**Hand-over note: visit to a university robotics group**

They want a wheeled messenger robot with a screen for a face. It finds a person in their offices and labs, drives up, looks at them and speaks a message. Other labs ask for the same. Count on 20 a year, each built to order and looked after by students with hand tools.

What they need:
- At most 400 mm across at the floor. With the head level and all leads counted, it passes a 600 mm gap between benches.
- At most 1.4 m tall, with the middle of the face at least 1 m up.
- At most 40 kg, for two people to lift.
- Sets off in any direction from rest, reaches 0.8 m/s, and holds its heading within 2° over 8 m.
- Carries 5 kg of the lab's instruments.
- Dry indoor floors and 1:12 ramps. It stays put on a ramp without power.
- A person can stop it by hand: within 0.6 m from full speed, even down a ramp, without toppling. It must not restart by itself.
- Notices people and furniture all round, and a touch from any side.
- Looks up 25° and down 70°, and faces anyone around it within 2 s. The head must not drop when power fails.
- Two hours on a charge at 80 W, 24 V.

Their own equipment goes in:
- stereo camera, 155 × 46 × 38 mm, two M3 holes 76 mm apart underneath
- 10.4 inch LCD panel, used upright, 179 × 243 × 9 mm
- EBX computer board, 146 × 203 mm, and a 3.5 inch disk

On our side: we are a light sheet-metal and machine shop. We have no press tools or injection moulds, and large thin sheets don't fit our deburring tumbler.

**Design reasoning**

**Standing up on a small floor area**

The face and the instruments put weight high, while the 400 mm limit keeps the wheels close together. I budget 33 kg. A heavier tally of 36 kg is possible, so each sum takes the worse of the two. Loaded on the 1:12 ramp, 41 kg × 9.81 × 0.083 = 33 N pulls the robot downhill. Rolling adds perhaps 9 N, so the drive must give 42 N.

Two driven wheels with castors would be simplest. But castors swing round at each change of direction and kick the body off line, which eats into 2° over 8 m. Three legs with their own drive and steering motors need six motors. Three legs leave three bays between them, and the batteries fill two. So I couple the legs: one belt drives three wheels, a second turns three legs, and both motors hang in the third bay.

The legs stand 114 mm from the axis. Each driven wheel is 90 mm in diameter and runs 22.5 mm beside its pivot. Offset over radius is 0.5, the same as the 20:40 bevel pair, so the wheel rolls round its pivot without scrubbing. At the worst heading the driven wheels alone would put the tipping edge 57 − 22.5 = 34.5 mm from the axis. A free wheel on each leg's other side restores 57 mm. With the centre of mass at an estimated 332 mm, the robot then rocks at 33 × 9.81 × 57 / 332 = 56 N, and the brake can pull 65 N. So ball units sit in the floor plate, 1.5 mm above the floor, and catch it after about 1°. One in each bay and an aluminium floor plate would put the edge at 98 mm. With 5 kg placed 100 mm behind the axis the limit would be about 69 N, and the lean alone would use up that margin. So each bay has two balls, and the floor plate is steel, 2 kg heavier. The edge moves out to 114 mm and the limit to 111 N. With the 5 kg it is about 92 N, or 86 N after the lean. The batteries, 2.4 kg together, stand on this plate. They are 2.7 kg lighter than lead-acid ones, so a steel block of 2.1 kg stands between them as ballast.

The drive motor gives 60 W at 3000 rpm. Planetary head, belt and bevels make 5.2 × 1.5 × 2 = 15.6:1. That gives 0.19 × 15.6 × 0.8 = 2.4 N m, or 53 N at the tread against the 42 N needed, and 0.9 m/s. A spring-applied brake of 0.15 N m on the motor holds 0.15 × 15.6 / 0.045 = 52 N without power, and I estimate 65 N with the gears' drag.

**A body that follows its wheels**

With a fixed body, the neck alone would have to find people, and its stops leave 26° behind that the face can't turn to. I put the upper body on the steering belt instead, so its front always points along the travel and costs no third motor. A 30 W motor through 66:1 and 20:36 teeth gives 6 N m at 150°/s. Turning about 20 kg at a 0.11 m radius of gyration up to that speed in half a second takes 1.3 N m. The peak of 12 N m pulls 12 / 0.0286 = 419 N in the 15 mm belt. An idler sees twice that, so it gets a double-row bearing and an M6 screw in a close hole. Each leg turns in two 6905 bearings and the turret in two 6007. A twelve-way slip ring under the hollow turret shaft carries power, bus and stop loop.

Four doors form the turret wall and carry 16 sonars and 16 infrared sensors, one of each every 22.5°. Six skirt panels float on rubber buffers in front of contact switches, and the doors yield onto switches too. These sense a touch; they don't cushion a collision, so the controller slows to a crawl near anything the sensors find.

**Holding up the face**

The head weighs 1.6 kg, about 160 mm above the tilt axis. Bowed down it asks 1.6 × 9.81 × 0.16 = 2.5 N m. A 0.65 N m stepper on a 4:1 belt would give 0.65 × 0.7 × 4 = 1.8 N m and drop the head at power-off. A one-start worm on 32 teeth gives 0.65 × 0.7 × 32 × 0.36 = 5.2 N m from rest, and an estimated 2.9 at 150°/s. Its lead angle of 4.1° holds the head. Pan lifts nothing, so it has a quicker two-start worm on 35 teeth: an estimated 1.2 N m at 300°/s.

The pan shaft is 8 mm. A 30 N push at the top of the head, about enough to tip the robot, bends it with 30 × 370 / 50 = 220 MPa. So pan and tilt shafts are quenched and tempered 42CrMo4.

**Twenty a year without press tools**

Plates are 6061-T6, and the floor plate is S235 steel. All are laser-cut, with the seats that need a fit bored afterwards. The ballast is sawn from 75 mm steel bar. Skins and sheet brackets are 5052-H32, laser-cut and rolled or bent. Legs, pulleys and shafts are turned, gear cases and neck housings milled. The curved sensor rails hold pockets that would be slow to mill, so they are sintered from nylon powder. The 120 tyres a year come from a plain turned mould. Each is glued between two lips, and the six of one robot are matched to 0.1 mm, because unequal wheels steer it off line. Door skins, band, tier shroud, rack, bezel and display back are too large for the tumbler, so their blanks are brushed by hand. Motors, bevel gears, worm wheels, belts, bearings, batteries and sensors are bought.

The leads of head and tilt motor run in a tied loop beside the neck, with slack for both ends of pan and tilt. The screen's supply leaves the upper tier through a grommet and plugs back in from outside, so it can be disconnected without opening anything. With a straight plug its loop would stand 258 mm from the axis and could snag. So the plug is angled, the lead lies along the tier, within 167 mm of the axis, and a tie behind the grommet keeps it from being pulled out.

The base is built from the middle plate: steering motor and idlers, legs, belts, then the top plate with the turret shaft, the floor plate with balls and ballast, batteries and skirt. The turret frame, rack, doors and roof follow, then tier and deck, neck and head. For service, a finger through the roof pushes a door off its magnet. A battery comes out after two skirt panels and a strap, and with the skirt off, the band springs off at its rear seam to reach belts and boards. Hex keys do all that; a new belt also needs a 17 mm spanner, and a steering belt our jig for the gear cases.

**Against the brief**

- Width: met, 350 mm. The 600 mm gap: met. With the supply lead laid along the tier, the leads' loop beside the neck stands out furthest. It reaches 150 mm from the pan axis, which stands 30 mm ahead of the robot's, so even with the face turned aside everything turns inside 2 × (150 + 30) = 360 mm.
- Height: met, 1269 mm. Face: met, 1108 mm.
- Mass: met by estimate, 33 to 36 kg; to be weighed. Skirt and doors yield, so grips for two people have to be worked out.
- Any direction and speed: met, 0.9 m/s on the level. Heading: to be tested; I expect 1.5° over 8 m. If it is over 2°, the tyres must be matched closer: 0.1 mm between driven wheels 197 mm apart can turn it up to 0.1 / 90 × 8000 / 197 = 0.045 rad, or 2.6°.
- 5 kg load: met, on the deck behind the neck. It may stand at most 90 mm high there, or the head can hit it when it bows to the rear.
- Ramp: thrust is met, 53 N against 42. At a sharp ramp foot the balls can take load off the driven wheels for up to 100 mm, so the robot must roll in without stopping; to be tested. It may have to stop there for someone, so such a foot gets a filler plate, cut to the ramp's width and hollowed to a radius of 10 m: 830 mm long and 9 mm thick in the middle. The balls reach 87 mm past the wheels' edge, and there the floor then rises 87 × 258 / (2 × 10000) = 1.1 mm, less than their 1.5 mm. At a sharp top edge the balls can carry most of the weight; starting, braking and holding there are to be tested with 5 kg on the deck. If it slips, that edge must be rounded. The filler plate isn't drawn yet, and the buyer must agree to both. The balls also limit sills to about 3 mm; the buyer must tell us theirs.
- Holding without power: met, 52 N against 33.
- Stopping: to be tested. Three latching stop buttons stand on the upper tier, in one loop: two at the back, left and right, and one in front beside the loudspeaker, because a person whom the robot drives up to can't reach round it. Down the ramp from 0.9 m/s it takes 41 × 0.9² / (2 × 31.6) = 0.53 m with the gears' drag, but 0.89 m on the brake alone. So the controller, which has an accelerometer, keeps to 0.35 m/s on a ramp. Toppling: 86 N against 65 when loaded and leaning on the balls, to be tested, also with a push on the head. There 21 × 0.4 / (1.27 − 0.4) = 10 N would topple it while it brakes, so the balls must stand further out, within the 400 mm; how far has to be worked out, and the ramp's filler plate with it. The drive motor's peak could pull 4.8 / 0.045 = 107 N, so the controller also keeps slope and acceleration together to 1 m/s². Restart: met; only the reset button starts the drives again.
- Sensing all round: to be tested. Touch from any side: met at the skirt, where 2 × 12 × 0.6 = 14 N trips a switch, missed above it. A door is numb beside its hinge, and deck and head have no switches. Contact strips must cover the deck's rim, the display's top and sides, and the hinges, there thin enough for the doors to open. How thin that is, and how the strips' leads reach the boards, has to be worked out. The display's lower edge passes too close to the tilt housing for one. The skirt stands further out than doors and deck, but an overhanging table edge can still reach them.
- Looking: met as drawn, 31° up and 80° down. With the finger guard I expect 72° down; that it keeps the 70° isn't shown until the guard is drawn. Facing a person: met by calculation; the turret alone turns half round in 180 / 150 + 0.5 = 1.7 s, with half a second each for starting and stopping.
- Head held without power: met at rest; the worm locks down to a friction of 0.07, and greased it starts at 0.12. Running friction can be lower, so a power cut in mid-bow is to be tested; if the head runs on, the tilt motor needs a brake. The worm's price is a gap between display and tilt housing that closes to 2.5 mm and doesn't let go of a finger. Hands stay off the powered neck. Guarding that gap is missed: a drum on the tilt housing and a filler under the display, both curved about the tilt axis, must keep fingers out at every tilt, and their shape round brackets and motor has to be worked out. To clear the housing, the bow must then stop at 72°.
- Two hours: met by calculation. Lead-acid blocks would hold 216 Wh, but at this current they give about 70% of it, which lasts 1.9 h. So the batteries are lithium iron phosphate blocks of the same size, 2 × 12.8 V × 9 Ah = 230 Wh. With a tenth kept back, 207 Wh / 80 W is 2.6 h. Their own charger, 28.8 V and 2 A, comes with the robot.
- Their equipment: met. The display case is 214 × 260 × 31 mm, the rack takes board and disk, and the camera sits on top.

The model below doesn't have the finger guard, the contact strips, the grips and the balls further out, and all of these hold up its release.

design.py (build123d, millimetres) builds the pieces and their assembly, and ends with product, the parts list, where each made piece names the folder of its shop programs. Its other words: bodies: what moves as one, the first standing still; joins: how the copies of a body hold; joints: a tree, each at 0 in the pose drawn; couples: gears, screws, belts and cables; rolls: how it runs on the floor; cables: drawn only; order: each copy with the way it comes from, and how far; show: about six seconds of the product at work; along: threaded on before the wire is fixed; yearly: how many are made in a year; spec: the ratings, loads, sizes and flows of such a product; drives: what moves each axis; tools: tool points with their payload; tolerances: datums, sizes and fits that matter, by piece. Part 1 of 5:

FILE: design.py
"""A messenger robot: three-wheel synchronous base, turning sensor enclosure, pan-tilt neck, screen face and stereo camera."""

import math
from typing import NamedTuple

from build123d import *


# ---------------------------------------------------------------- Sizes: base
BASE_TURN = -84.5  # the first leg's bearing from +x; a skirt seam lies at every leg
SKIRT_D, SKIRT_Z, SKIRT_TOP, SKIRT_T, SKIRT_PANELS, SEAM = 350, 13, 180, 2, 6, 4
RIM_W, RIM_H, RIM_ROUND = 13, 6, 5
BAND_D, BAND_TOP, BAND_T, SKIN_T = 316, 289, 1.2, 1.5
BAND_SEAM, BAND_GAP = 135, 0.4  # degrees; an open seam at the back, where the band is sprung off to reach belts and boards
BAND_ENDS = (BAND_SEAM - 4, BAND_SEAM + 4)
BAND_TABS = (0, *BAND_ENDS, 240)
BAND_TAB_W, BAND_TAB_H = 16, 3  # screw tabs behind the skirt
PLATE_D, PLATE_T = 313.4, 6
BUMP_TRAVEL = SKIRT_D / 2 - RIM_W - BAND_D / 2  # then a panel's rim lies on the band and the middle plate, and its foot on the floor plate
FLOOR_D, FLOOR_T, WHEEL_WAY_D = SKIRT_D - 2 * (SKIRT_T + BUMP_TRAVEL), 6, 96
FLOOR_Z, MID_Z, TOP_Z = SKIRT_Z - 2, 170, 278  # undersides of the three plates
FLOOR_TOP, MID_TOP, TOP_TOP = FLOOR_Z + FLOOR_T, MID_Z + PLATE_T, TOP_Z + PLATE_T
POST_W, PILLAR_D, PILLAR_R, PILLAR_ANGLE = 12, 16, 138, 41
BALL_UNIT, BALL_AT = (24, 31, 21.5, 9.5), (144, 46)  # two anti-tip balls in each bay: body, collar, height, and how far they stand under the plate
BAYS = (60, 300)  # the batteries stand between the legs, the motors hang in the third bay
BATTERY, BATTERY_R, PAD_T = (94, 65, 151), 52, 3  # 12 V 9 Ah block on end, its inner face, the pad on it
SIDE_POST, STRAP_Z, STRAP_H, STRAP_T = (95, 42), 120, 24, 1.5
BALLAST, BALLAST_PCD = (75, 60), 50  # steel bar between the batteries: diameter and height, and the circle of its screws
BRACKET_W, BRACKET_T, BRACKET_SCREWS = 24, 3, (144, 127)  # skirt bracket: radii of its lower and upper screw
BUFFER_D, BUFFER_L, BUFFER_Z = 10, 15, (30, 154)  # each panel floats on two soft buffers, 12 N/mm each
BUMP_Z, BUMP_PITCH, BUMP_HOLE = sum(BUFFER_Z) / 2, 48, 8.2  # and rocks onto one of two switches: 15 N at its middle trips them, less at its edges
SKIRT_BARREL, DOOR_BARREL, SWITCH_PLUNGER, SWITCH_GAP = 19, 26, 6, 0.3  # the gap is set by the switch's nuts; the plunger outlasts the travel
BRACKET_R = SKIRT_D / 2 - SKIRT_T - 0.1 - BUFFER_L
BUMP_X = round(math.sqrt((SKIRT_D / 2 - SKIRT_T) ** 2 - (BUMP_PITCH / 2 + 2) ** 2) - SWITCH_GAP, 1)
PANEL_ANGLE, PANEL_R, PANEL_Z, PANEL_W, PANEL_T = 195, 146, 256, 96, 2  # switch panel at the back
PANEL_PARTS, PANEL_WINDOW = (-31, -7, 15, 35), (92, 26)  # main switch, charging socket, fuse, reset button
BASE_BOARD, BASE_BOARD_R, BOARD_T, BOARD_LIFT, BOARD_EDGE, BOARD_CORNER = (62, 86), 83, 1.6, 8, 4, 2
HOME_R, HOME_ANGLE, MAGNET_POCKET = 132, 20, 6.2
MID_WAY, MID_WAY_D = (-46, -4), 24  # the motors' and the slip ring's cables pass the middle plate here

# ---------------------------------------------------------------- Sizes: legs and belts
LEG_R, LEG_ANGLES = 114, (0, 120, 240)
WHEEL_D, WHEEL_W, WHEEL_OFFSET, HUB_D = 90, 14, 22.5, 78  # offset : wheel radius = bevel ratio, so the wheel rolls as it steers
FREE_OFFSET = -26.5  # a free wheel on the leg's other side: at every heading the robot stands on more than the triangle of its pivots
TYRE_W, LIP_D, GLUE_GAP = 11, 82, 0.1  # each tyre is glued in a channel between two lips
AXLE_Z, SHAFT_D, FLAT, FLAT_W = WHEEL_D / 2, 8, 0.5, 6
BEVEL_MODULE, PINION_TEETH, BEVEL_TEETH, BEVEL_FACE = 1, 20, 40, 6
PINION_BACK, PINION_SCREW, BEVEL_FRONT, BEVEL_BACK, BEVEL_SCREW = 30, 24.5, 9, 23, 17  # from the cones' apex
CASE_X, CASE_W, CASE_TOP, CASE_BORE, CASE_PILOT, CASE_ROUND = (-15, 14.5), 50, 47, 44, 24, 5
CAP_D, CAP_T, CAP_PILOT, CAP_SCREWS = 66, 3.5, 2, [(x, y) for x in (-20, 20) for y in (-20, 20)]
TUBE_SCREWS = [(x, y) for x in (-10, 10) for y in (-18.5, 18.5)]
BEARINGS = {"608": (8, 22, 7), "625": (5, 16, 5), "688": (8, 16, 5), "698": (8, 19, 6), "6202": (15, 35, 11), "3202": (15, 35, 15.9), "6807": (35, 47, 7), "6905": (25, 42, 9), "6007": (35, 62, 14)}
TUBE_Z, LEG_Z, LEG_PCD, LEG_D = AXLE_Z + PINION_BACK, 104, 58, 48
PULLEY_HUB, PULLEY_FLANGE, PULLEY_SCREW = 10, 11, 5.5  # heights from the pulley's foot
PULLEY_H, WIDE_PULLEY_H, GUIDE_BOSS = 22, 26, (24, 1)  # for the drive belt, for the steering belt, and the boss that gives the wide belt play under its guide
HUB_SLIT, HUB_SCREW = 1.5, (18, -9, 6)  # the steering pulleys are slit, and clamped once the belt is tight and a jig holds the gear cases parallel
HUB_SPOT_FACE = 14, 3.75  # side and corner radius of a milled flat under the clamp screw's head, open to the rim and the foot of the hub
BELT_PITCH, BELT_T, DRIVE_BELT_W, STEER_BELT_W, BELT_LIFT, STEER_BELT_LIFT = 5, 1.6, 9, 15, 12, 11.5  # HTD 5M
GROOVE_DEPTH, GROOVE_ROOT, GROOVE_FLARE, GROOVE_TIP = 2.2, 1.6, 6, 0.5  # its groove: depth, root radius, degrees a flank, tip radius
MOTOR_TEETH, DRIVE_TEETH, STEER_TEETH, GUIDE_T = 20, 30, 36, 2
STEER_Z, DRIVE_Z = MID_TOP, MID_TOP + WIDE_PULLEY_H  # feet of the two layers of pulleys
STEER_MOTOR, DRIVE_MOTOR = (-92, 20), (-122, -24)
STEER_MOTOR_PCD, DRIVE_MOTOR_PCD, MOTOR_SHAFT = 35, 40, 12
STEER_IDLERS, DRIVE_IDLER = [(-2, 52), (-2, -52)], (-95, -60)  # for belts of 1100 and 800
ECCENTRIC, ECCENTRIC_ANGLE, ECCENTRIC_FLATS = 3, 135, 17  # a spanner turns each idler's post about its screw; the drive belt's is locked from above
IDLER_ANGLES, IDLER_HOLE = (90, -90), 6.1  # the steering belt's are locked from below, and the close hole takes the belt's pull
MOTOR_SPACERS, MOTOR_PLATE_SINK = [(-130, 11), (-88, -32), (-124, -62)], 1
AXLE_X = -BEVEL_BACK - BEARINGS["608"][2]
HUB_X = WHEEL_OFFSET - WHEEL_W / 2 - 2
CAP_X = CASE_X[0] + CAP_PILOT
KEY_W, KEY_L, KEY_X, KEY_DEPTH = 2, 8, 19, 1.2  # DIN 6885
SHAFT_Z = AXLE_Z + 15
SHAFT_FLATS = (AXLE_Z + PINION_SCREW - SHAFT_Z, DRIVE_Z + PULLEY_SCREW - SHAFT_Z)
SPINDLE_Z, SPINDLE_SCREW, SPINDLE_PCD, SPINDLE_THREAD = MID_TOP + 4, 3.5, 54, (38, 50)  # the turret shaft; with the slip ring out, a belt slides under its end
TURRET_SEAT, TURRET_PITCH = 35, 1.5  # bore of the 6007 bearings, and the pitch of the KM 7 nut
CARTRIDGE_Z, CARTRIDGE_PCD, CARTRIDGE_D, RING_PCD = 230, 85, 74, 35
MOTOR_L, BRAKE_L = (140, 150), 20  # steering and drive motor; the drive motor has a brake ahead of its encoder

# Turned pieces: steps (diameter, up to z) from z = 0, outside and inside
# Of each bearing one ring is pressed and the other slides, so no fit is driven through the balls.
TIGHT, EASY, SLIP, PILOT, DRIVEN = 0.009, -0.01, -0.02, -0.04, 0.02  # on the shaft: m5 and g6 under a bearing, f7 under a hub or on a spigot, p6 in a socket
HOUSED = {size: round(outside - 0.01 * (size not in ("608", "698")), 2) for size, (_, outside, _) in BEARINGS.items()}  # bearing seats, bored M7; H7 where the inner ring is pressed
FREE_BORE = BEARINGS["6807"][1] - 0.02  # the free wheel's thin ring turns under its load and has one shoulder: it is pressed in with anaerobic retaining compound
SEAT_D, EASY_D, SLIP_D = SHAFT_D + TIGHT, SHAFT_D + EASY, SHAFT_D + SLIP
PRESSED = {d: round(d - 0.02, 2) for d in (3, 4, 5)}  # reamed for a dowel
BALL_SEAT = BALL_UNIT[0] - 0.04
END_THREAD, PILLAR_THREAD, IDLER_THREAD = (3, 9), (6, 14), (6, 12)  # diameter and depth
PILLAR = [(PILLAR_D, TOP_Z - MID_TOP)], []
LEG_HOUSING = ([(LEG_D, MID_Z - LEG_Z - 6), (68, MID_Z - LEG_Z), (LEG_D + PILOT, MID_TOP - LEG_Z)],
               [(HOUSED["6905"], 9), (36, MID_TOP - LEG_Z - 9), (HOUSED["6905"], MID_TOP - LEG_Z)])
STEERING_TUBE = ([(CASE_PILOT + PILOT, CASE_TOP - PINION_BACK), (50, CASE_TOP - PINION_BACK + 6), (30, LEG_Z - TUBE_Z), (25 + EASY, DRIVE_Z - TUBE_Z)],
                 [(HOUSED["698"], 6), (14, DRIVE_Z - TUBE_Z - 6), (HOUSED["698"], DRIVE_Z - TUBE_Z)])
DRIVE_SHAFT = [(SLIP_D, TUBE_Z - SHAFT_Z), (SEAT_D, TUBE_Z + 6 - SHAFT_Z), (SHAFT_D - 0.2, DRIVE_Z - 6 - SHAFT_Z), (SEAT_D, DRIVE_Z - SHAFT_Z), (SLIP_D, DRIVE_Z + PULLEY_H - SHAFT_Z)], []
AXLE = [(SEAT_D, -BEVEL_FRONT - AXLE_X), (12, HUB_X - 7 - AXLE_X), (SEAT_D, HUB_X - AXLE_X), (SLIP_D, HUB_X + 11.7 - AXLE_X)], []
WHEEL_HUB = [(12, 2), (LIP_D, 2 + WHEEL_W)], [(SHAFT_D, 12), (66, 2 + WHEEL_W)]
FREE_SEAT = [CAP_X - FREE_OFFSET + side * BEARINGS["6807"][2] / 2 for side in (-1, 1)]  # along the cap
CASE_CAP = ([(CASE_BORE + PILOT, CAP_PILOT), (CAP_D, CAP_PILOT + CAP_T), (38, FREE_SEAT[0]), (BEARINGS["6807"][0] + EASY, FREE_SEAT[1] + 4)],
            [(26, CAP_X + BEVEL_BACK), (HOUSED["608"], CAP_X - AXLE_X), (17, FREE_SEAT[1] + 4)])
CAP_CLIP = 33, FREE_SEAT[1], FREE_SEAT[1] + 1.6  # groove for DIN 471 35
FREE_HUB = [(LIP_D, WHEEL_W)], [(44, (WHEEL_W - BEARINGS["6807"][2]) / 2), (FREE_BORE, WHEEL_W)]
ECCENTRIC_POST = [(20, PULLEY_FLANGE), (15 + TIGHT, PULLEY_H)], []
IDLER_POST = [(20, PULLEY_FLANGE), (15 + TIGHT, PULLEY_FLANGE + 16)], []
MOTOR_SPACER = [(10, WIDE_PULLEY_H - PLATE_T)], [(4.5, WIDE_PULLEY_H - PLATE_T)]
TURRET_PULLEY_TOP = STEER_Z + STEER_BELT_LIFT + STEER_BELT_W + STEER_BELT_LIFT  # this pulley hangs upside down
SPINDLE = [(25 + SLIP, TURRET_PULLEY_TOP - SPINDLE_Z), (30, SPINDLE_THREAD[0]), (TURRET_SEAT, SPINDLE_THREAD[1]), (TURRET_SEAT + EASY, 102), (43, 105), (70, 110), (TURRET_SEAT + PILOT, 114)], [(16, 114)]
CARTRIDGE = ([(CARTRIDGE_D, TOP_Z - CARTRIDGE_Z - 6), (96, TOP_Z - CARTRIDGE_Z), (CARTRIDGE_D + PILOT, TOP_TOP - CARTRIDGE_Z)],
             [(HOUSED["6007"], 14), (56, 38), (HOUSED["6007"], TOP_TOP - CARTRIDGE_Z)])
PULLEYS = {"motor": (MOTOR_TEETH, MOTOR_SHAFT, 18, 30, (0,), PULLEY_H), "drive": (DRIVE_TEETH, SHAFT_D, 11.4, 30, (0,), PULLEY_H),  # teeth, bore, boss, hub, set screws, top of the teeth
           "wide motor": (MOTOR_TEETH, MOTOR_SHAFT, 18, 30, (0,), WIDE_PULLEY_H), "steering": (STEER_TEETH, 25, 30, 50, (), WIDE_PULLEY_H)}
MOTOR_PULLEY_TOPS = WIDE_PULLEY_H + GUIDE_BOSS[1], PULLEY_H  # steering and drive motor
SLEEVES = {"leg": (25, 30, MID_TOP - LEG_Z - 2 * BEARINGS["6905"][2]), "turret": (TURRET_SEAT, 43, CARTRIDGE[1][1][1] - CARTRIDGE[1][0][1])}  # between the inner rings: shaft, outside, length

# ---------------------------------------------------------------- Sizes: turret
BODY_D, DISC_Z, ROOF_Z, ROOF_T, DOORS = 320, 290, 718, 4, 4
DISC_TOP, ROOF_TOP = DISC_Z + PLATE_T, ROOF_Z + ROOF_T
DOOR_Z, DOOR_H, DOOR_R, DOOR_OPENS = DISC_TOP + 1, 419.2, BODY_D / 2 - SKIN_T, 134
DOOR_HANDS = (-1, 1, -1, 1)  # hinged at the sides, the doors meet at nose and tail: 7 to 10 N from ahead or astern trips a switch at the free edge
SONAR_Z, SONAR_HOLE, INFRARED_Z, INFRARED_HOLE, SENSOR_PITCH = 651, 39, 367, 20, 22.5
SENSOR_ANGLES = [SENSOR_PITCH * (k - 1.5) for k in range(4)]
RIB_R, RIB_T, RIB_SPAN, HINGE_R, HINGE_ANGLE = 144, 6, 44, 151, -39
RAIL_R, RAIL_SPAN, SONAR_RAIL_H, INFRARED_RAIL, RAIL_NUT_R = 145, 43.5, 54, (-22, 15), 149
SONAR_SEAT, SONAR_FLANGE, INFRARED_EAR = 153, 42, 16
SENSOR_BOARD, SENSOR_BOARD_X = (118, 50), 128
COLUMN_W, COLUMN_ANGLE, CATCH_Z, DOOR_BUMP_Z = 16, 40.5, 525, 490  # the posts behind the doors' free edges
MOUNT_L, MAGNET_H, STRIKE_T = 8, 5, 2  # the short rubber mount under disk and slip ring; a door's magnet stands on a long one
COLUMN_FACE = DOOR_R - 0.2 - BUFFER_L - MAGNET_H - STRIKE_T
DOOR_TRAVEL, RIB_PAD = 2.5, 12  # a bumped door trips its switch, then lands with a pad of each rib on the column
FINGER_R, FINGER_ANGLE, FINGER_D, FINGER_PUSH = 148, 30, 16, 3.5  # a finger through the roof pushes the door off its magnet
INLETS, INLET_R, INLET_L, INLET_W = 20, 86, 60, 6  # air slots in the turret's floor, too narrow for a finger
RACK_W, RACK_Y, RACK_T, RACK_FLANGE, RACK_SCREW = 196, 14, 2, 24, (88, 28)
COMPUTER, COMPUTER_HOLES, COMPUTER_Z = (146, 203), (135.9, 193), 592  # EBX
COMPUTER_PORT = 62, -40, 10  # its serial and VGA sockets face forward, where a hood and its lead have room: across, up, off the board
DISK, DISK_HOLES, DISK_HOLES_AT, DISK_Z = (101.6, 147, 26), (95.25, 76.2), (0, -5.9), 400  # SFF-8301 with 6-32 UNC holes
CONVERTER, CONVERTERS, MODEM, MODEM_Z = (64, 100, 32), [(-36, 600), (36, 600)], (84, 110, 26), 410
FAN_Y, FAN_W, FAN_HOLES, FAN_T = -62, 60, 50, 15
CABLE_WAY, CABLE_WAY_D = (-86, 46), 26  # the head's bundle passes deck and tier plate here
PLUG_WAY_D = 40  # its grommet passes a moulded D-sub hood of 32 x 15
DECK_WAYS = [CABLE_WAY, (-CABLE_WAY[0], CABLE_WAY[1])]
ROOF_WAYS, RACK_WAYS = [(-86, 61), (0, 66), (0, -8), (70, -30), (-70, -30)], [(-78, 470), (78, 470)]
TIER_D, TIER_TOP, TIER_T, CONSOLE_W = 278, 790, 4, 92
TIER_H = TIER_TOP - TIER_T - ROOF_TOP
TIER_POST_R, TIER_SCREW_Z, CONSOLE_Y, CONSOLE_T, CONSOLE_SCREWS = 131.3, 754, -128, 2, [(-39, -114), (39, -114)]
TIER_JACK_Z, TIER_CABLE_Z, TIER_CABLE_ANGLE = 767, 734, 8
SPEAKER_W, SPEAKER_HOLES, SPEAKER_Z = 50, 42, 756
DECK_D, DECK_Z, DECK_T = 326, 810, 5
DECK_SPACERS = [(-80, -70), (80, -70), (-72, 96), (72, 96)]
STOP_ANGLES, STOP_HOLE, STOP_DEPTH = (58, 122, -58), 22.3, 40  # the stop buttons stand out from the tier, two at the back and one in front, clear of the deck; IEC 60947-5-1 holes
LOAD_Y, LOAD_HOLES, STRAP_SLOT = 100, (100, 60), (72, 126, 22, 5)  # the load's place behind the riser, 140 x 100 and 90 high: four M5 holes, and slots for a strap
RISER_W, RISER_Y, RISER_TOP, RISER_T, RISER_PAN_T = 132, (-122, 20), 852, 3, 2
RISER_SCREW_X, RISER_SCREW_Z, RISER_REAR_SCREW_X = 41, 799, 18
RISER_FEET, RISER_WAY, RISER_WAY_D = [(x, y) for x in (-50, 50) for y in (-104, 2)], (0, 0), 20
NECK_BOARD, NECK_BOARD_Y = (100, 80), -56
AERIAL, SERIAL, RISER_OUTLET = (-20, 823), (-60, 838), (-45, 829)
RISER_OUTLET_D = 22  # passes the 7-way plugs of the neck's leads, which stay in their glands
SERIAL_SHELL, SERIAL_CUT_OUT, JACK_POST, PLUG_SEAT, PLUG_L = (19.3, 10.7), (20.6, 11.6), 7, 22, 54  # D-sub 9 to IEC 60807-3; a VGA plug has the same shell
UNC_4 = 2.85, 0.635  # the 4-40 thread of its jack posts

# ---------------------------------------------------------------- Sizes: neck and head
PAN_Y, PAN_H, PAN_X, TILT_W, TILT_X, NECK_DEPTH, NECK_GAP = -30, 47, (-24, 46), 44, (-20, 50), 44, 4
TILT_BEVEL = 4  # the display's lower edge swings past here
PAN_Z = RISER_TOP + PAN_H / 2
TILT_Z = RISER_TOP + PAN_H + NECK_GAP + TILT_X[1]
PAN_RANGE, TILT_RANGE = (-167, 167), (-31, 80)


class Gearing(NamedTuple):
    """A worm set and the length of its motor."""
    module: float
    starts: int
    worm_d: float
    hub_d: float
    teeth: int
    wheel_w: float
    motor_l: float

    @property
    def lead(self):
        return self.starts * math.pi * self.module


PAN_GEARS, TILT_GEARS = Gearing(0.8, 2, 18, 13, 35, 7, 40), Gearing(1, 1, 14, 11, 32, 8, 60)  # pan is quick; tilt lifts the head and locks
WORM_X = (PAN_GEARS.worm_d + PAN_GEARS.module * PAN_GEARS.teeth) / 2  # the same for both sets
WORM_START, WORM_L, WORM_HUB_L, WORM_SHOULDER, WORM_BORE = 9, 16, 7.5, 7.5, (5, 18.5)  # a journal ahead of the thread, a thrust bearing behind the hub
WORM_END, WORM_TIP = WORM_START + WORM_L + WORM_HUB_L, -WORM_START - WORM_L / 2
THRUST = 5, 12, 4  # F5-12M
WORM_SHIM, WORM_FLOAT = (5.3, 16, 0.5), 0.02  # a laminated shim, 1 thick as bought, is peeled to each neck's measured gap less this end play
WORM_WHEEL_HUB, WORM_WHEEL_SCREW, WORM_WHEEL_FLAT, WORM_BACKLASH, VANE_SEAT = 16, 6.8, 1, 0.05, 12  # the pan wheel has a set screw, the tilt wheel a cross pin in its place
CROSS_PIN_D, CROSS_PIN_THREAD = 3, 3.6  # DIN 427: its plain shank fits hub and shaft, and its tip screws into the hub's far wall, so no press force goes through the bearings
STEPPER_W, STEPPER_HOLES, STEPPER_SHAFT = 42, 31, 24  # NEMA 17
WHEEL_POCKET, WORM_POCKET, POCKET_W, POCKET_ROUND = (-18, 13, 40), (0, 37, 34), 23, 5.5  # from, to, depth
VANE_Z, VANE_T, VANE_R, OPTO_SCREW = 10, 0.5, 12.5, 17.3
COVER_X, COVER_W, COVER_T, COVER_SCREWS = (-19, 1.7), 42, 1.5, [(-13, -17), (-13, 17)]
PAN_FEET = [(x, y) for x in (-9, 22) for y in (-14, 14)]
PAN_FRONT_HOLES = [(x, -18) for x in (-15, 29)]  # spare mounting holes
PAN_GLAND, TILT_GLAND = (12, -7), (27, 12)
STOP_PIN_R, STOP_PIN_ANGLE = 17, 30
PAN_SPIGOT, PAN_SOCKET, PAN_COLLAR, PAN_SET_SCREW = 12, 12.5, 20, 4.5  # the pan shaft is pressed into the tilt housing up to its collar
PEG_D, PEG_DEPTH, PEG_REACH = 4, 5, (12.5, 14.5)  # the tilt stops, and how far up the bracket each meets it
ARM_W, ARM_T, ARM_BELOW, ARM_ABOVE, ARM_SCREWS, CLAMP_Z, ARM_RECESS = 24, 9, 14, 30, 7, 9.5, 3.5
ARM_X = TILT_W / 2 + 2 + ARM_T
TILT_PLATE_T, TILT_PLATE_Y, TILT_DOWEL, RING_BOSS, SLIT = 8, (-14, 22), (16, 0), 10.5, 2
PAN_SHAFT_Z, FLANGE_SINK = -PAN_H / 2 - 2.5, 1.5  # the lower bearing's flange lies sunk in the housing
PAN_SHAFT = [(EASY_D, PAN_H - 1.5), (SEAT_D, PAN_H + 3.5), (RING_BOSS, PAN_H + 4), (PAN_COLLAR, PAN_H + 2.5 + NECK_GAP), (PAN_SPIGOT + DRIVEN, PAN_H + 2.5 + NECK_GAP + PAN_SOCKET)], []
TILT_SHAFT = [(EASY_D, 2 * ARM_X - ARM_RECESS - 0.2)], []
SLEEVES["pan"] = SHAFT_D, RING_BOSS, (PAN_H - PAN_GEARS.wheel_w) / 2 - FLANGE_SINK - 4  # from the lower bearing up to the worm wheel
DISPLAY_W, DISPLAY_H, DISPLAY_Z, DISPLAY_T = 214, 260, 1108, 1.2
DISPLAY_DEPTH, DISPLAY_BACK = 31, -16  # the back's distance from the tilt axis; bowed right down, the bezel stays 12 mm above the pan housing
WINDOW, WINDOW_X, BUTTON, GASKET_T = (160, 213), -11, (94, 72), 1
LCD, LCD_HOLES, LCD_LIFT, VESA = (179, 243, 9.1), (170, 232), 20, 75
VIDEO_BOARD, VIDEO_AT, VIDEO_LIFT, DISPLAY_WAY = (100, 60), (46, -82), 6, (-72, -90)  # the VGA hood lies between board and way out
DISPLAY_SCREW_Z, DISPLAY_SCREW_Y, CLIPS = (-100, 0, 100), DISPLAY_DEPTH - 9, (72, 25, -39, -88)
HEAD_BRACKET_T, HEAD_BRACKET_W, CAMERA_SCREWS = 3, 90, [(-38, 8), (38, 8)]
LOOP, LOOP_R, TIES = (-88, 913), 53, (136, 184, 250)  # the cable bundle's loop beside the neck, and the angles of its ties
CAMERA, CAMERA_X, CAMERA_Z, CAMERA_BASE_LINE, LENS_D = (155, 46, 38), 11, 1231, 120, 15

# ---------------------------------------------------------------- Sizes: the keyed sockets on the boards
POWER_SOCKETS = {"battery": (22, -26), "charger": (22, -10), "switch": (22, 6), "drive": (-2, -34), "steering": (-2, 34), "ring": (-23, -12), "logic": (-25, 22), "brake": (26, 16), "reset": (26, 25)}
AMPLIFIER_SOCKETS = {"supply": (-22, -16), "motor": (-22, 16), "control": (25, 0)}
MOTION_SOCKETS = {"logic": (-25, -26), "steering encoder": (-26, -12), "bus": (-26, 0), "drive encoder": (-26, 12), "steering": (-8, -38), "drive": (-8, 38), "home": (12, -38),
                  **{f"skirt {k + 1}": (26, y) for k, y in enumerate((-5, -15, -25, 25, 15, 5))}}
SENSOR_SOCKETS = {"bus in": (-48, -8), "switch": (-48, 0), "bus out": (-48, 8), **{f"{kind} {k + 1}": (x, y) for kind, y in (("sonar", -19), ("infrared", 19)) for k, x in enumerate((-40, -14, 14, 40))}}
NECK_SOCKETS = {"supply": (22, 32), "host": (-14, 34), "serial": (38, -4), "pan": (-43, 16), "tilt": (-43, -14)}

# ---------------------------------------------------------------- Sizes: threads and screws
PITCH = {2: 0.4, 2.5: 0.45, 3: 0.5, 4: 0.7, 5: 0.8, 6: 1, 8: 1.25}
CLEARANCE = {2: 2.4, 2.5: 2.9, 3: 3.4, 4: 4.5, 5: 5.5, 6: 6.6}
CAP_HEAD = {2: 3.8, 3: 5.5, 4: 7, 5: 8.5, 6: 10}
CLINCH = {3: (4.2, 6.3, 1.5), 4: (5.4, 7.9, 2)}  # shank, body, height
LEAD_IN, EDGE_BREAK, DRILL_POINT, REAMER_ROOM = 0.5, 0.3, 0.3, 0.6

UP, DOWN, RIGHT, LEFT, BACK, FRONT = (0, 0, 1), (0, 0, -1), (1, 0, 0), (-1, 0, 0), (0, 1, 0), (0, -1, 0)
LOW = (Align.CENTER, Align.CENTER, Align.MIN)
CUT = Mode.SUBTRACT


# ---------------------------------------------------------------- Places: z points out of the face
def polar(r, angle):
    return r * math.cos(math.radians(angle)), r * math.sin(math.radians(angle))


def turned(point, angle):
    return tuple(Vector(*point).rotate(Axis.Z, angle))[:2]


def circle_of(pcd, count, first=45, about=(0, 0)):
    return [tuple(c + p for c, p in zip(about, polar(pcd / 2, first + 360 * k / count))) for k in range(count)]


def corners(w, h, about=(0, 0)):
    return [(about[0] + x * w / 2, about[1] + y * h / 2) for x in (-1, 1) for y in (-1, 1)]


def board_holes(size, about=(0, 0)):
    return corners(size[0] - 2 * BOARD_EDGE, size[1] - 2 * BOARD_EDGE, about)


def facing(point, way, x_way=None):
    return Plane(point, x_dir=x_way, z_dir=way).location


def on_top(points, z):
    return [Pos(x, y, z) for x, y in points]


def from_below(points, z):
    return [Pos(x, y, z) * Rot(180, 0, 0) for x, y in points]


def on_wall(points, y, way):
    return [facing((x, y, z), way, RIGHT) for x, z in points]


def radial(r, angle, z, side=0, way=RIGHT):
    return Rot(0, 0, angle) * facing((r, side, z), way, UP)


def within(frames, places):
    return [frame * place for frame in (frames if isinstance(frames, list) else [frames]) for place in places]


def lifted(places, by):
    return [place * Pos(0, 0, by) for place in places]


# ---------------------------------------------------------------- Features, for use inside BuildPart
def rod(d, z0, z1, at=((0, 0),), mode=Mode.ADD):
    with Locations(*on_top(at, z0)):
        Cylinder(d / 2, z1 - z0, align=LOW, mode=mode)


def block(x, y, z, mode=Mode.ADD):
    with Locations((sum(x) / 2, sum(y) / 2, sum(z) / 2)):
        Box(abs(x[1] - x[0]), abs(y[1] - y[0]), abs(z[1] - z[0]), mode=mode)


def both(size):
    return -size / 2, size / 2


def half_section(points):
    """A face in XZ through points (diameter, z)."""
    return Face(Wire.make_polygon([(d / 2, 0, z) for d, z in points]))


def sink(places, rows):
    """Round holes through rows (diameter, depth)."""
    rows = [(0, rows[0][1]), *rows] + [(0, rows[-1][1])] * bool(rows[-1][0])
    cutter = Solid.revolve(half_section([(d, -depth) for d, depth in rows]), 360, Axis.Z)
    with Locations(*places):
        add(cutter, mode=CUT)


def hole(places, d, depth):
    sink(places, [(d, 0), (d, depth)])


def seat(places, d, depth):
    sink(places, [(d + 2 * LEAD_IN, 0), (d, LEAD_IN), (d, depth)])


def blind(places, d, depth):
    sink(places, [(d, 0), (d, depth), (0, depth + DRILL_POINT * d)])


def tapped(places, d, depth):
    core, floor = d - PITCH[d], depth + 2 * PITCH[d]
    sink(places, [(d, 0), (d, depth), (core, depth), (core, floor), (0, floor + DRILL_POINT * core)])


def reamed(places, d, depth):
    core, floor = round(d - 0.2, 1), depth + REAMER_ROOM
    sink(places, [(d, 0), (d, depth), (core, depth), (core, floor), (0, floor + DRILL_POINT * core)])


def countersunk(places, d, depth):
    """For ISO 10642 heads."""
    sink(places, [(2.24 * d, 0), (CLEARANCE[d], (2.24 * d - CLEARANCE[d]) / 2), (CLEARANCE[d], depth)])


def groove(d, z0, z1, over):
    revolve(half_section([(d, z0), (over + 1, z0), (over + 1, z1), (d, z1)]), Axis.Z, mode=CUT)


def shaft_flat(z, angle=0, width=FLAT_W, r=SHAFT_D / 2, depth=FLAT):
    with Locations(Rot(0, 0, angle) * Pos(r - depth + 1, 0, z)):
        Box(2, 2 * r, width, mode=CUT)


def contour(steps, inside=False):
    """Points (diameter, z) along steps, with a lead-in on every edge that has room for one."""
    way, points = -1 if inside else 1, []
    for k, (d, z1) in enumerate(steps):
        z0 = steps[k - 1][1] if k else 0
        for z, other, inward in ((z0, k - 1, 1), (z1, k + 1, -1)):
            rise = way * (d - steps[other][0]) / 2 if 0 <= other < len(steps) else 2
            edge = LEAD_IN if z1 - z0 > 2 else 0.3
            points += [(d - 2 * way * edge, z), (d, z + inward * edge)][::inward] if rise > 1.2 and z1 - z0 > 1 else [(d, z)]
    return points


def lathe_section(outside, inside):
    return half_section(contour(outside) + (contour(inside, True)[::-1] if inside else [(0, outside[-1][1]), (0, 0)]))


def shape(points, plane=Plane.XY):
    return Face(Wire.make_polygon([plane.from_local_coords(tuple(p)) for p in points]))


def rounded(w, h, r, at=(0, 0), plane=Plane.XY):
    with BuildSketch(plane) as outline:
        with Locations(at):
            RectangleRounded(w, h, r)
    return outline.sketch


def slots(points, length, width, angle=0, plane=Plane.XY):
    with BuildSketch(plane) as outline:
        with Locations(*points):
            SlotCenterToCenter(length, width, rotation=angle)
    return outline.sketch


def hexagon(across, z):
    with BuildSketch(Plane.XY.offset(z)) as outline:
        RegularPolygon(across / 2, 6, major_radius=False)
    return outline.sketch


def arc_section(r0, r1, z0, z1, start):
    return shape([(r0, z0), (r1, z0), (r1, z1), (r0, z1)], Plane.XZ).rotate(Axis.Z, start)


def bent(plane, points, t):
    """The edge of a sheet along its middle line; every bend has the thickness as its inner radius."""
    with BuildSketch(plane) as edge:
        with BuildLine():
            FilletPolyline(*points, radius=1.5 * t)
        trace(line_width=t)
    return edge.sketch


def half_span(count, r):
    """Half the angle of one of count panels that stand a seam apart."""
    return 180 / count - math.degrees(SEAM / 2 / r)


# ---------------------------------------------------------------- Hole patterns of the base
LEG_POINTS = [polar(LEG_R, a) for a in LEG_ANGLES]
LEG_SCREW_POINTS = [p for leg in LEG_POINTS for p in circle_of(LEG_PCD, 4, about=leg)]
BRACKET_ANGLES = [360 * (k + 0.5) / SKIRT_PANELS for k in range(SKIRT_PANELS)]
BRACKET_LOW, BRACKET_HIGH = ([polar(r, a) for a in BRACKET_ANGLES] for r in BRACKET_SCREWS)
POST_FRAMES = [Rot(0, 0, a) * Pos(x, y, 0) for a in BAYS for x, y in (SIDE_POST, (SIDE_POST[0], -SIDE_POST[1]), (BATTERY_R - POST_W / 2, 0))] + [Pos(-142, 24, 0)]
POST_POINTS = [tuple(frame.position)[:2] for frame in POST_FRAMES]
PILLAR_POINTS = circle_of(2 * PILLAR_R, 3, PILLAR_ANGLE)
BALL_POINTS = [turned((BALL_AT[0], side * BALL_AT[1]), a + 60) for a in LEG_ANGLES for side in (-1, 1)]
BALLAST_POINTS = circle_of(BALLAST_PCD, 3, 0)
IDLER_SCREWS = [circle_of(2 * ECCENTRIC, 1, angle, idler)[0] for idler, angle in zip(STEER_IDLERS, IDLER_ANGLES)]
STEER_MOTOR_POINTS, DRIVE_MOTOR_POINTS = circle_of(STEER_MOTOR_PCD, 4, about=STEER_MOTOR), circle_of(DRIVE_MOTOR_PCD, 4, about=DRIVE_MOTOR)
BOARD_ANGLES = (0, 90, 180, 270)  # controller, steering amplifier, power board, drive amplifier
BOARD_POINTS = [turned(p, a) for a in BOARD_ANGLES for p in board_holes(BASE_BOARD, (BASE_BOARD_R, 0))]
PANEL_POINTS = [turned((PANEL_R - 13, y), PANEL_ANGLE) for y in (-26, 26)]
BAND_SCREWS = [radial(BAND_D / 2, a, z + PLATE_T / 2) for z, angles in ((MID_Z, BAND_TABS), (TOP_Z, BAND_ENDS)) for a in angles]
RIM_WAY_ANGLE = 9
RIM_WAYS = [polar(PLATE_D / 2 - 3, a) for a in BAYS] + [polar(PLATE_D / 2 - 3, a + RIM_WAY_ANGLE) for a in BRACKET_ANGLES]


# ---------------------------------------------------------------- Base
def make_floor_plate():
    with BuildPart() as plate:
        rod(FLOOR_D, 0, FLOOR_T)
        rod(WHEEL_WAY_D, 0, FLOOR_T, LEG_POINTS, CUT)
        rod(9, 0, FLOOR_T, BRACKET_HIGH, CUT)  # the driver reaches the skirt brackets' upper screws through these
        countersunk(from_below(POST_POINTS + BRACKET_LOW + BALLAST_POINTS, 0), 4, FLOOR_T)
        seat(from_below(BALL_POINTS, 0), BALL_SEAT, FLOOR_T)
    return plate.part


def make_middle_plate():
    with BuildPart() as plate:
        rod(PLATE_D, 0, PLATE_T)
        seat(from_below(LEG_POINTS, 0), LEG_D, PLATE_T)
        rod(20, 0, PLATE_T, mode=CUT)
        rod(22.2, 0, PLATE_T, [STEER_MOTOR], CUT)
        rod(55, 0, PLATE_T, [DRIVE_MOTOR], CUT)
        rod(MID_WAY_D, 0, PLATE_T, [MID_WAY], CUT)
        rod(36, 0, PLATE_T, [polar(98, a) for a in BAYS], CUT)
        rod(18, 0, PLATE_T, RIM_WAYS[:2], CUT)
        rod(12, 0, PLATE_T, RIM_WAYS[2:], CUT)
        seat(from_below(IDLER_SCREWS, 0), IDLER_HOLE, PLATE_T)
        countersunk(on_top(LEG_SCREW_POINTS + POST_POINTS + STEER_MOTOR_POINTS, PLATE_T), 4, PLATE_T)
        rod(CLEARANCE[6], 0, PLATE_T, PILLAR_POINTS, CUT)
        rod(4, 0, PLATE_T, BRACKET_HIGH + MOTOR_SPACERS, CUT)
        rod(3, 0, PLATE_T, circle_of(RING_PCD, 3, 0), CUT)
        tapped([radial(PLATE_D / 2, a, PLATE_T / 2) for a in BAND_TABS], 3, 8)
    return plate.part


def make_top_plate():
    with BuildPart() as plate:
        rod(PLATE_D, 0, PLATE_T)
        seat(from_below([(0, 0)], 0), CARTRIDGE_D, PLATE_T)
        rod(44, 0, PLATE_T, circle_of(2 * 98, 4), CUT)
        rod(40, 0, PLATE_T, circle_of(2 * BASE_BOARD_R, 4, 0), CUT)
        countersunk(on_top(PILLAR_POINTS, PLATE_T), 6, PLATE_T)
        countersunk(on_top(circle_of(CARTRIDGE_PCD, 4), PLATE_T), 5, PLATE_T)
        countersunk(on_top(PANEL_POINTS, PLATE_T), 4, PLATE_T)
        rod(3, 0, PLATE_T, BOARD_POINTS, CUT)
        rod(8, 0, PLATE_T, [polar(HOME_R, HOME_ANGLE)], CUT)
        tapped([radial(PLATE_D / 2, a, PLATE_T / 2) for a in BAND_ENDS], 3, 8)
    return plate.part


def make_post():
    length = MID_Z - FLOOR_TOP
    with BuildPart() as post:
        block(both(POST_W), both(POST_W), (0, length))
        tapped([Rot(180, 0, 0), Pos(0, 0, length)], 4, 10)
        hole([radial(POST_W / 2, 0, STRAP_Z - FLOOR_TOP)], 4, POST_W)
    return post.part


def make_ballast():
    with BuildPart() as ballast:
        rod(BALLAST[0], 0, BALLAST[1])
        tapped(from_below(BALLAST_POINTS, 0), 4, 10)
    return ballast.part


def make_pillar():
    with BuildPart() as pillar:
        revolve(lathe_section(*PILLAR), Axis.Z)
        tapped([Rot(180, 0, 0), Pos(0, 0, TOP_Z - MID_TOP)], *PILLAR_THREAD)
    return pillar.part


def make_battery_strap():
    foot, crown = SIDE_POST[0] + POST_W / 2 + STRAP_T / 2, BATTERY_R + BATTERY[0] + STRAP_T / 2 + 0.4
    side, end = BATTERY[1] / 2 + STRAP_T / 2 + 0.5, SIDE_POST[1] + 7
    with BuildPart() as strap:
        extrude(bent(Plane.XY, [(foot, -end), (foot, -side), (crown, -side), (crown, side), (foot, side), (foot, end)], STRAP_T), STRAP_H / 2, both=True)
        hole([radial(foot + STRAP_T / 2, 0, 0, y) for y in both(2 * SIDE_POST[1])], CLEARANCE[4], STRAP_T)
    return strap.part


def make_battery_pad():
    with BuildPart() as pad:
        extrude(rounded(20, 56, 3), PAD_T)
    return pad.part


def make_band():
    r, low = BAND_D / 2, MID_Z + 0.5
    tab = math.degrees(BAND_TAB_W / r)
    with BuildPart() as band:
        revolve(arc_section(r - BAND_T, r, low, BAND_TOP, BAND_SEAM + BAND_GAP / 2), Axis.Z, 360 - BAND_GAP)
        for angle in BAND_TABS:
            revolve(arc_section(r - BAND_T, r, low - BAND_TAB_H, low, angle - tab / 2), Axis.Z, tab)
        hole(BAND_SCREWS, CLEARANCE[3], 3)
        window = math.degrees(PANEL_WINDOW[0] / r)
        revolve(arc_section(r - 3, r + 1, PANEL_Z - PANEL_WINDOW[1] / 2, PANEL_Z + PANEL_WINDOW[1] / 2, PANEL_ANGLE - window / 2), Axis.Z, window, mode=CUT)
    return band.part


def make_switch_panel():
    x, top = PANEL_R - PANEL_T / 2, TOP_Z - PANEL_T / 2
    switch, socket, fuse, reset = PANEL_PARTS
    with BuildPart() as panel:
        extrude(bent(Plane.XZ, [(x, PANEL_Z - 16), (x, top), (PANEL_R - 22, top)], PANEL_T), PANEL_W / 2, both=True)
        block((x - 2, x + 2), (switch - 9.6, switch + 9.6), (PANEL_Z - 6.45, PANEL_Z + 6.45), CUT)
        hole([radial(PANEL_R, 0, PANEL_Z, y) for y in (socket, fuse)], 12.2, PANEL_T)
        hole([radial(PANEL_R, 0, PANEL_Z, reset)], 10.2, PANEL_T)
        hole(on_top([turned(p, -PANEL_ANGLE) for p in PANEL_POINTS], TOP_Z), CLINCH[4][0], PANEL_T)
    return panel.part


def make_skirt_panel():
    r, span = SKIRT_D / 2, half_span(SKIRT_PANELS, SKIRT_D / 2)
    with BuildPart() as panel:
        revolve(arc_section(r - SKIRT_T, r, SKIRT_Z, SKIRT_TOP - RIM_H, -span), Axis.Z, 2 * span)
        countersunk([radial(r, 0, z) for z in BUFFER_Z], 3, 3)  # flush screws in the panel's colour
    return panel.part


def make_skirt_rim():
    r, span = SKIRT_D / 2, half_span(SKIRT_PANELS, SKIRT_D / 2)
    with BuildPart() as rim:
        revolve(arc_section(r - RIM_W, r, 0, RIM_H, -span), Axis.Z, 2 * span)
        fillet(rim.edges().filter_by(GeomType.CIRCLE).group_by(Axis.Z)[-1].sort_by(SortBy.RADIUS)[-1], RIM_ROUND)
    return rim.part


def make_skirt_bracket():
    x, low, high = BRACKET_R - BRACKET_T / 2, FLOOR_TOP + BRACKET_T / 2, MID_Z - BRACKET_T / 2
    with BuildPart() as bracket:
        extrude(bent(Plane.XZ, [(BRACKET_SCREWS[0] - 8, low), (x, low), (x, high), (BRACKET_SCREWS[1] - 7, high)], BRACKET_T), BRACKET_W / 2, both=True)
        extrude(rounded(BUMP_PITCH + 18, 18, 4, (0, BUMP_Z), Plane.YZ.offset(BRACKET_R)), -BRACKET_T)
        hole([radial(BRACKET_R, 0, z) for z in BUFFER_Z], CLEARANCE[3], BRACKET_T)
        hole([radial(BRACKET_R, 0, BUMP_Z, y) for y in both(BUMP_PITCH)], BUMP_HOLE, BRACKET_T)
        hole(from_below([(BRACKET_SCREWS[0], 0)], FLOOR_TOP), CLINCH[4][0], BRACKET_T)
        hole(on_top([(BRACKET_SCREWS[1], 0)], MID_Z), CLEARANCE[4], BRACKET_T)
    return bracket.part


def make_board(size):
    with BuildPart() as board:
        extrude(rounded(*size, BOARD_CORNER), BOARD_T)
        rod(3.2, 0, BOARD_T, board_holes(size), CUT)
    return board.part


def make_power_board():
    return make_board(BASE_BOARD)


def make_amplifier_board():
    return make_board(BASE_BOARD)


def make_motion_board():
    return make_board(BASE_BOARD)


def make_sensor_board():
    return make_board(SENSOR_BOARD)


def make_neck_board():
    return make_board(NECK_BOARD)


# ---------------------------------------------------------------- Legs
def make_gear_case():
    far, near = CASE_X
    mouth = [facing((far, 0, 0), LEFT)]
    with BuildPart() as case:
        block(CASE_X, both(CASE_W), (-CASE_W / 2, CASE_TOP))
        fillet(case.edges().filter_by(Axis.X).group_by(Axis.Z)[0], CASE_ROUND)
        seat(mouth, CASE_BORE, -5 - far)
        seat(lifted(mouth, far + 5), HOUSED["608"], HUB_X + 5)
        hole(mouth, 18, near - far)
        seat([Pos(0, 0, CASE_TOP)], CASE_PILOT, CASE_TOP - 13)
        tapped(within(mouth, on_top(CAP_SCREWS, 0)), 3, 8)
        tapped(on_top(TUBE_SCREWS, CASE_TOP), 4, 8)
    return case.part


def make_case_cap():
    """Carries the axle's far bearing inside, and the free wheel's on its nose."""
    with BuildPart() as cap:
        revolve(lathe_section(*CASE_CAP), Axis.Z)
        groove(*CAP_CLIP, over=CASE_CAP[0][-1][0])
        countersunk(on_top(CAP_SCREWS, CAP_PILOT + CAP_T), 3, CAP_T)
    return cap.part


def make_steering_tube():
    with BuildPart() as tube:
        revolve(lathe_section(*STEERING_TUBE), Axis.Z)
        hole(on_top(TUBE_SCREWS, STEERING_TUBE[0][1][1]), CLEARANCE[4], 6)
    return tube.part


def make_leg_housing():
    with BuildPart() as housing:
        revolve(lathe_section(*LEG_HOUSING), Axis.Z)
        hole(on_top(circle_of(LEG_PCD, 4), MID_Z - LEG_Z), 4, 6)
    return housing.part


def sleeve_blank(kind):
    shaft, outside, length = SLEEVES[kind]
    return [(outside, length)], [(shaft + 0.2, length)]


def make_sleeve(kind):
    with BuildPart() as sleeve:
        revolve(lathe_section(*sleeve_blank(kind)), Axis.Z)
    return sleeve.part


def make_leg_sleeve():
    return make_sleeve("leg")


def make_turret_sleeve():
    return make_sleeve("turret")


def make_pan_sleeve():
    return make_sleeve("pan")


def make_drive_shaft():
    with BuildPart() as shaft:
        revolve(lathe_section(*DRIVE_SHAFT), Axis.Z)
        for z in SHAFT_FLATS:
            shaft_flat(z)
    return shaft.part


def keyseat():
    return slots([(0, KEY_X - AXLE_X)], KEY_L - KEY_W, KEY_W, 90, Plane.YZ.offset(SHAFT_D / 2 - KEY_DEPTH))


def make_axle():
    with BuildPart() as axle:
        revolve(lathe_section(*AXLE), Axis.Z)
        shaft_flat(-BEVEL_SCREW - AXLE_X)
        extrude(keyseat(), 2, mode=CUT)
        tapped([Pos(0, 0, AXLE[0][-1][1])], *END_THREAD)
    return axle.part


KEYWAY_TO = SHAFT_D / 2 + 1


def tyre_channel(blank):
    middle = blank[0][-1][1] - WHEEL_W / 2
    return HUB_D - GLUE_GAP, middle - TYRE_W / 2, middle + TYRE_W / 2


def make_wheel_hub():
    with BuildPart() as hub:
        revolve(lathe_section(*WHEEL_HUB), Axis.Z)
        groove(*tyre_channel(WHEEL_HUB), over=LIP_D)
        block((0, KEYWAY_TO), both(KEY_W), (0, WHEEL_HUB[1][0][1]), CUT)
    return hub.part


def make_free_hub():
    with BuildPart() as hub:
        revolve(lathe_section(*FREE_HUB), Axis.Z)
        groove(*tyre_channel(FREE_HUB), over=LIP_D)
    return hub.part


def make_tyre():
    """Glued on their hubs, the six of one robot are matched to 0.1 mm over the tread, so that it runs straight."""
    inner, outer, side = HUB_D / 2, WHEEL_D / 2, TYRE_W / 2
    with BuildPart() as tyre:
        with BuildSketch(Plane.XZ):
            with BuildLine():
                Polyline((outer - 2, -side), (inner, -side), (inner, side), (outer - 2, side))
                ThreePointArc((outer - 2, side), (outer, 0), (outer - 2, -side))
            make_face()
        revolve(axis=Axis.Z)
    return tyre.part

def tip_d(teeth):
    """Outside diameter of an HTD 5M pulley."""
    return round(teeth * BELT_PITCH / math.pi - 1.14, 2)


def pulley_blank(kind):
    teeth, bore, boss, hub, _, top = PULLEYS[kind]
    outside = [(boss, 1), (hub, PULLEY_HUB), (round(tip_d(teeth) + 5), PULLEY_FLANGE), (tip_d(teeth), top)] + [(GUIDE_BOSS[0], MOTOR_PULLEY_TOPS[0])] * (kind == "wide motor")
    return outside, [(bore, outside[-1][1])]


def groove_side(teeth, cutter=0):
    """The +y side of a groove about +x, or the path of a cutter of that radius: the root, both ends of the flank, and where the tip radius meets the outside."""
    r = tip_d(teeth) / 2
    centre, along, across = Vector(r - GROOVE_DEPTH + GROOVE_ROOT, 0), Vector(polar(1, GROOVE_FLARE)), Vector(polar(1, GROOVE_FLARE + 90))
    start = centre + across * (GROOVE_ROOT + GROOVE_TIP)
    run = math.sqrt((r - GROOVE_TIP) ** 2 - start.dot(across) ** 2) - start.dot(along)
    foot = centre + across * (GROOVE_ROOT - cutter)
    return centre - Vector(GROOVE_ROOT - cutter, 0), foot, foot + along * run, (start + along * run).normalized() * (r + cutter)


def make_pulley(kind):
    teeth, _, _, hub, screws, top = PULLEYS[kind]
    root, foot, head, tip = groove_side(teeth)
    with BuildPart() as pulley:
        revolve(lathe_section(*pulley_blank(kind)), Axis.Z)
        with BuildSketch(mode=Mode.PRIVATE) as tooth_space:
            with BuildLine():
                RadiusArc(root, foot, GROOVE_ROOT)
                Line(foot, head)
                RadiusArc(head, tip, -GROOVE_TIP)
                Polyline(tip, tip * 1.1, (tip.X * 1.1, 0))
                mirror(about=Plane.XZ)
            make_face()
        with BuildSketch(Plane.XY.offset(PULLEY_FLANGE)):
            with PolarLocations(0, teeth):
                add(tooth_space.sketch)
        extrude(amount=top - PULLEY_FLANGE, dir=UP, mode=CUT)
        for angle in screws:
            hole([radial(hub / 2, angle, PULLEY_SCREW)], 4, hub / 2)
    return pulley.part


def make_motor_pulley():
    return make_pulley("motor")


def make_wide_motor_pulley():
    return make_pulley("wide motor")


def make_drive_pulley():
    return make_pulley("drive")


def hub_spot_face():
    (x, head, z), (side, r) = HUB_SCREW, HUB_SPOT_FACE
    return rounded(side, side, r, (x + side / 2 - r, z - side / 2 + r), Plane.XZ.offset(-head))


def make_steering_pulley():
    r, (x, head, z) = PULLEYS["steering"][3] / 2, HUB_SCREW
    with BuildPart() as pulley:
        add(make_pulley("steering"))
        block((0, 2 * r), both(HUB_SLIT), (0, WIDE_PULLEY_H), CUT)  # through the root of a groove
        extrude(hub_spot_face(), r, dir=FRONT, mode=CUT)
        hole(on_wall([(x, z)], head, FRONT), CLEARANCE[4], -head)
        tapped(on_wall([(x, z)], HUB_SLIT / 2, FRONT), 4, 7.5)
    return pulley.part


def make_belt_guide():
    with BuildPart() as guide:
        rod(pulley_blank("motor")[0][2][0], 0, GUIDE_T)
        rod(CLEARANCE[4], 0, GUIDE_T, mode=CUT)
    return guide.part


def flatted_post(blank):
    with BuildPart() as post:
        revolve(lathe_section(*blank), Axis.Z)
        for side in (-1, 1):
            block(both(20), (side * ECCENTRIC_FLATS / 2, side * 11), (0, PULLEY_FLANGE), CUT)
    return post.part


def make_idler_post():
    with BuildPart() as post:
        add(flatted_post(IDLER_POST))
        tapped(from_below([(ECCENTRIC, 0)], 0), *IDLER_THREAD)
    return post.part


def make_eccentric_post():
    with BuildPart() as post:
        add(flatted_post(ECCENTRIC_POST))
        rod(CLEARANCE[5], 0, PULLEY_H, [(ECCENTRIC, 0)], CUT)
    return post.part


ECCENTRIC_SCREW = circle_of(2 * ECCENTRIC, 1, ECCENTRIC_ANGLE, DRIVE_IDLER)


def make_motor_plate():
    with BuildPart() as plate:
        with BuildSketch():
            with BuildLine():
                Polyline((-152, -6), (-136, 19), (-98, 2), (-79, -28), (-84, -74), (-132, -72), (-152, -34), close=True)
            fillet(make_face().vertices(), 7)
        extrude(amount=PLATE_T)
        rod(26.2, 0, PLATE_T, [DRIVE_MOTOR], CUT)
        rod(5, 0, PLATE_T, ECCENTRIC_SCREW, CUT)
        countersunk(on_top(DRIVE_MOTOR_POINTS, PLATE_T), 4, PLATE_T)
        sink(on_top(MOTOR_SPACERS, PLATE_T), [(8, 0), (8, MOTOR_PLATE_SINK), (CLEARANCE[4], MOTOR_PLATE_SINK), (CLEARANCE[4], PLATE_T)])
    return plate.part


def make_motor_spacer():
    with BuildPart() as spacer:
        revolve(lathe_section(*MOTOR_SPACER), Axis.Z)
    return spacer.part


SPINDLE_RELIEF = 32.6, SPINDLE_THREAD[1] - 1, SPINDLE_THREAD[1] + 2


def make_turret_shaft():
    with BuildPart() as shaft:
        revolve(lathe_section(*SPINDLE), Axis.Z)
        groove(*SPINDLE_RELIEF, over=TURRET_SEAT)  # run-out of the M35 x 1.5 thread
        hole(on_top(circle_of(SPINDLE_PCD, 4), DISC_Z - SPINDLE_Z), 5, 5)
        hole([radial(SPINDLE[0][0][0] / 2, BASE_TURN + BAYS[0], SPINDLE_SCREW)], 4, 8)
    return shaft.part


def make_turret_housing():
    with BuildPart() as housing:
        revolve(lathe_section(*CARTRIDGE), Axis.Z)
        hole(on_top(circle_of(CARTRIDGE_PCD, 4), TOP_Z - CARTRIDGE_Z), 5, 6)
    return housing.part


# ---------------------------------------------------------------- Turret
DOOR_ANGLES = [360 * (k - 0.5) / DOORS for k in range(DOORS)]
HINGE = polar(HINGE_R, HINGE_ANGLE)
HINGE_POINTS, FINGER_POINTS = ([polar(r, a + hand * angle) for a, hand in zip(DOOR_ANGLES, DOOR_HANDS)] for r, angle in ((HINGE_R, HINGE_ANGLE), (FINGER_R, FINGER_ANGLE)))
COLUMN_ANGLES = [a + hand * COLUMN_ANGLE for a, hand in zip(DOOR_ANGLES, DOOR_HANDS)]
COLUMN_POINTS = [polar(COLUMN_FACE - COLUMN_W / 2, a) for a in COLUMN_ANGLES]
RACK_POINTS = [(x, RACK_SCREW[1]) for x in both(2 * RACK_SCREW[0])]
TIER_POST_POINTS = circle_of(2 * TIER_POST_R, 4)
STUD_ANGLES = both(2 * SENSOR_PITCH)
HOME_MAGNET = polar(HOME_R, BASE_TURN + HOME_ANGLE)


def make_turret_disc():
    with BuildPart() as disc:
        rod(BAND_D, 0, PLATE_T)
        seat(from_below([(0, 0)], 0), TURRET_SEAT, PLATE_T)
        with BuildSketch():
            with PolarLocations(INLET_R, INLETS, 180 / INLETS):
                SlotCenterToCenter(INLET_L, INLET_W)
        extrude(amount=PLATE_T, mode=CUT)
        countersunk(on_top(circle_of(SPINDLE_PCD, 4), PLATE_T), 5, PLATE_T)
        countersunk(from_below(COLUMN_POINTS, 0), 5, PLATE_T)
        rod(PRESSED[5], 0, PLATE_T, HINGE_POINTS, CUT)
        rod(4, 0, PLATE_T, RACK_POINTS, CUT)
        hole(from_below([HOME_MAGNET], 0), MAGNET_POCKET, 3)
    return disc.part


def make_roof_disc():
    with BuildPart() as disc:
        rod(BODY_D, 0, ROOF_T)
        rod(FAN_W - 4, 0, ROOF_T, [(0, FAN_Y)], CUT)
        rod(PLUG_WAY_D, 0, ROOF_T, ROOF_WAYS, CUT)
        rod(FINGER_D, 0, ROOF_T, FINGER_POINTS, CUT)
        countersunk(on_top(COLUMN_POINTS, ROOF_T), 5, ROOF_T)
        rod(PRESSED[5], 0, ROOF_T, HINGE_POINTS, CUT)
        rod(CLEARANCE[4], 0, ROOF_T, RACK_POINTS + TIER_POST_POINTS, CUT)
        rod(4, 0, ROOF_T, corners(FAN_HOLES, FAN_HOLES, (0, FAN_Y)) + CONSOLE_SCREWS, CUT)
    return disc.part


def make_column():
    length = ROOF_Z - DISC_TOP
    with BuildPart() as column:
        block(both(COLUMN_W), both(COLUMN_W), (0, length))
        tapped([Rot(180, 0, 0), Pos(0, 0, length)], 5, 14)
        tapped([radial(COLUMN_W / 2, 0, CATCH_Z - DISC_TOP)], 3, 8)
        hole([radial(COLUMN_W / 2, 0, DOOR_BUMP_Z - DISC_TOP)], 8, COLUMN_W)
    return column.part


COMPUTER_POINTS = corners(*COMPUTER_HOLES, (0, COMPUTER_Z))
DISK_THREADS = corners(*DISK_HOLES, DISK_HOLES_AT)
DISK_POINTS = [(x, DISK_Z + up) for x, up in DISK_THREADS]
CONVERTER_POINTS = [(x, z + up) for x, z in CONVERTERS for up in both(CONVERTER[1] + 10)]
MODEM_POINTS = [(0, MODEM_Z + up) for up in both(MODEM[1] + 10)]
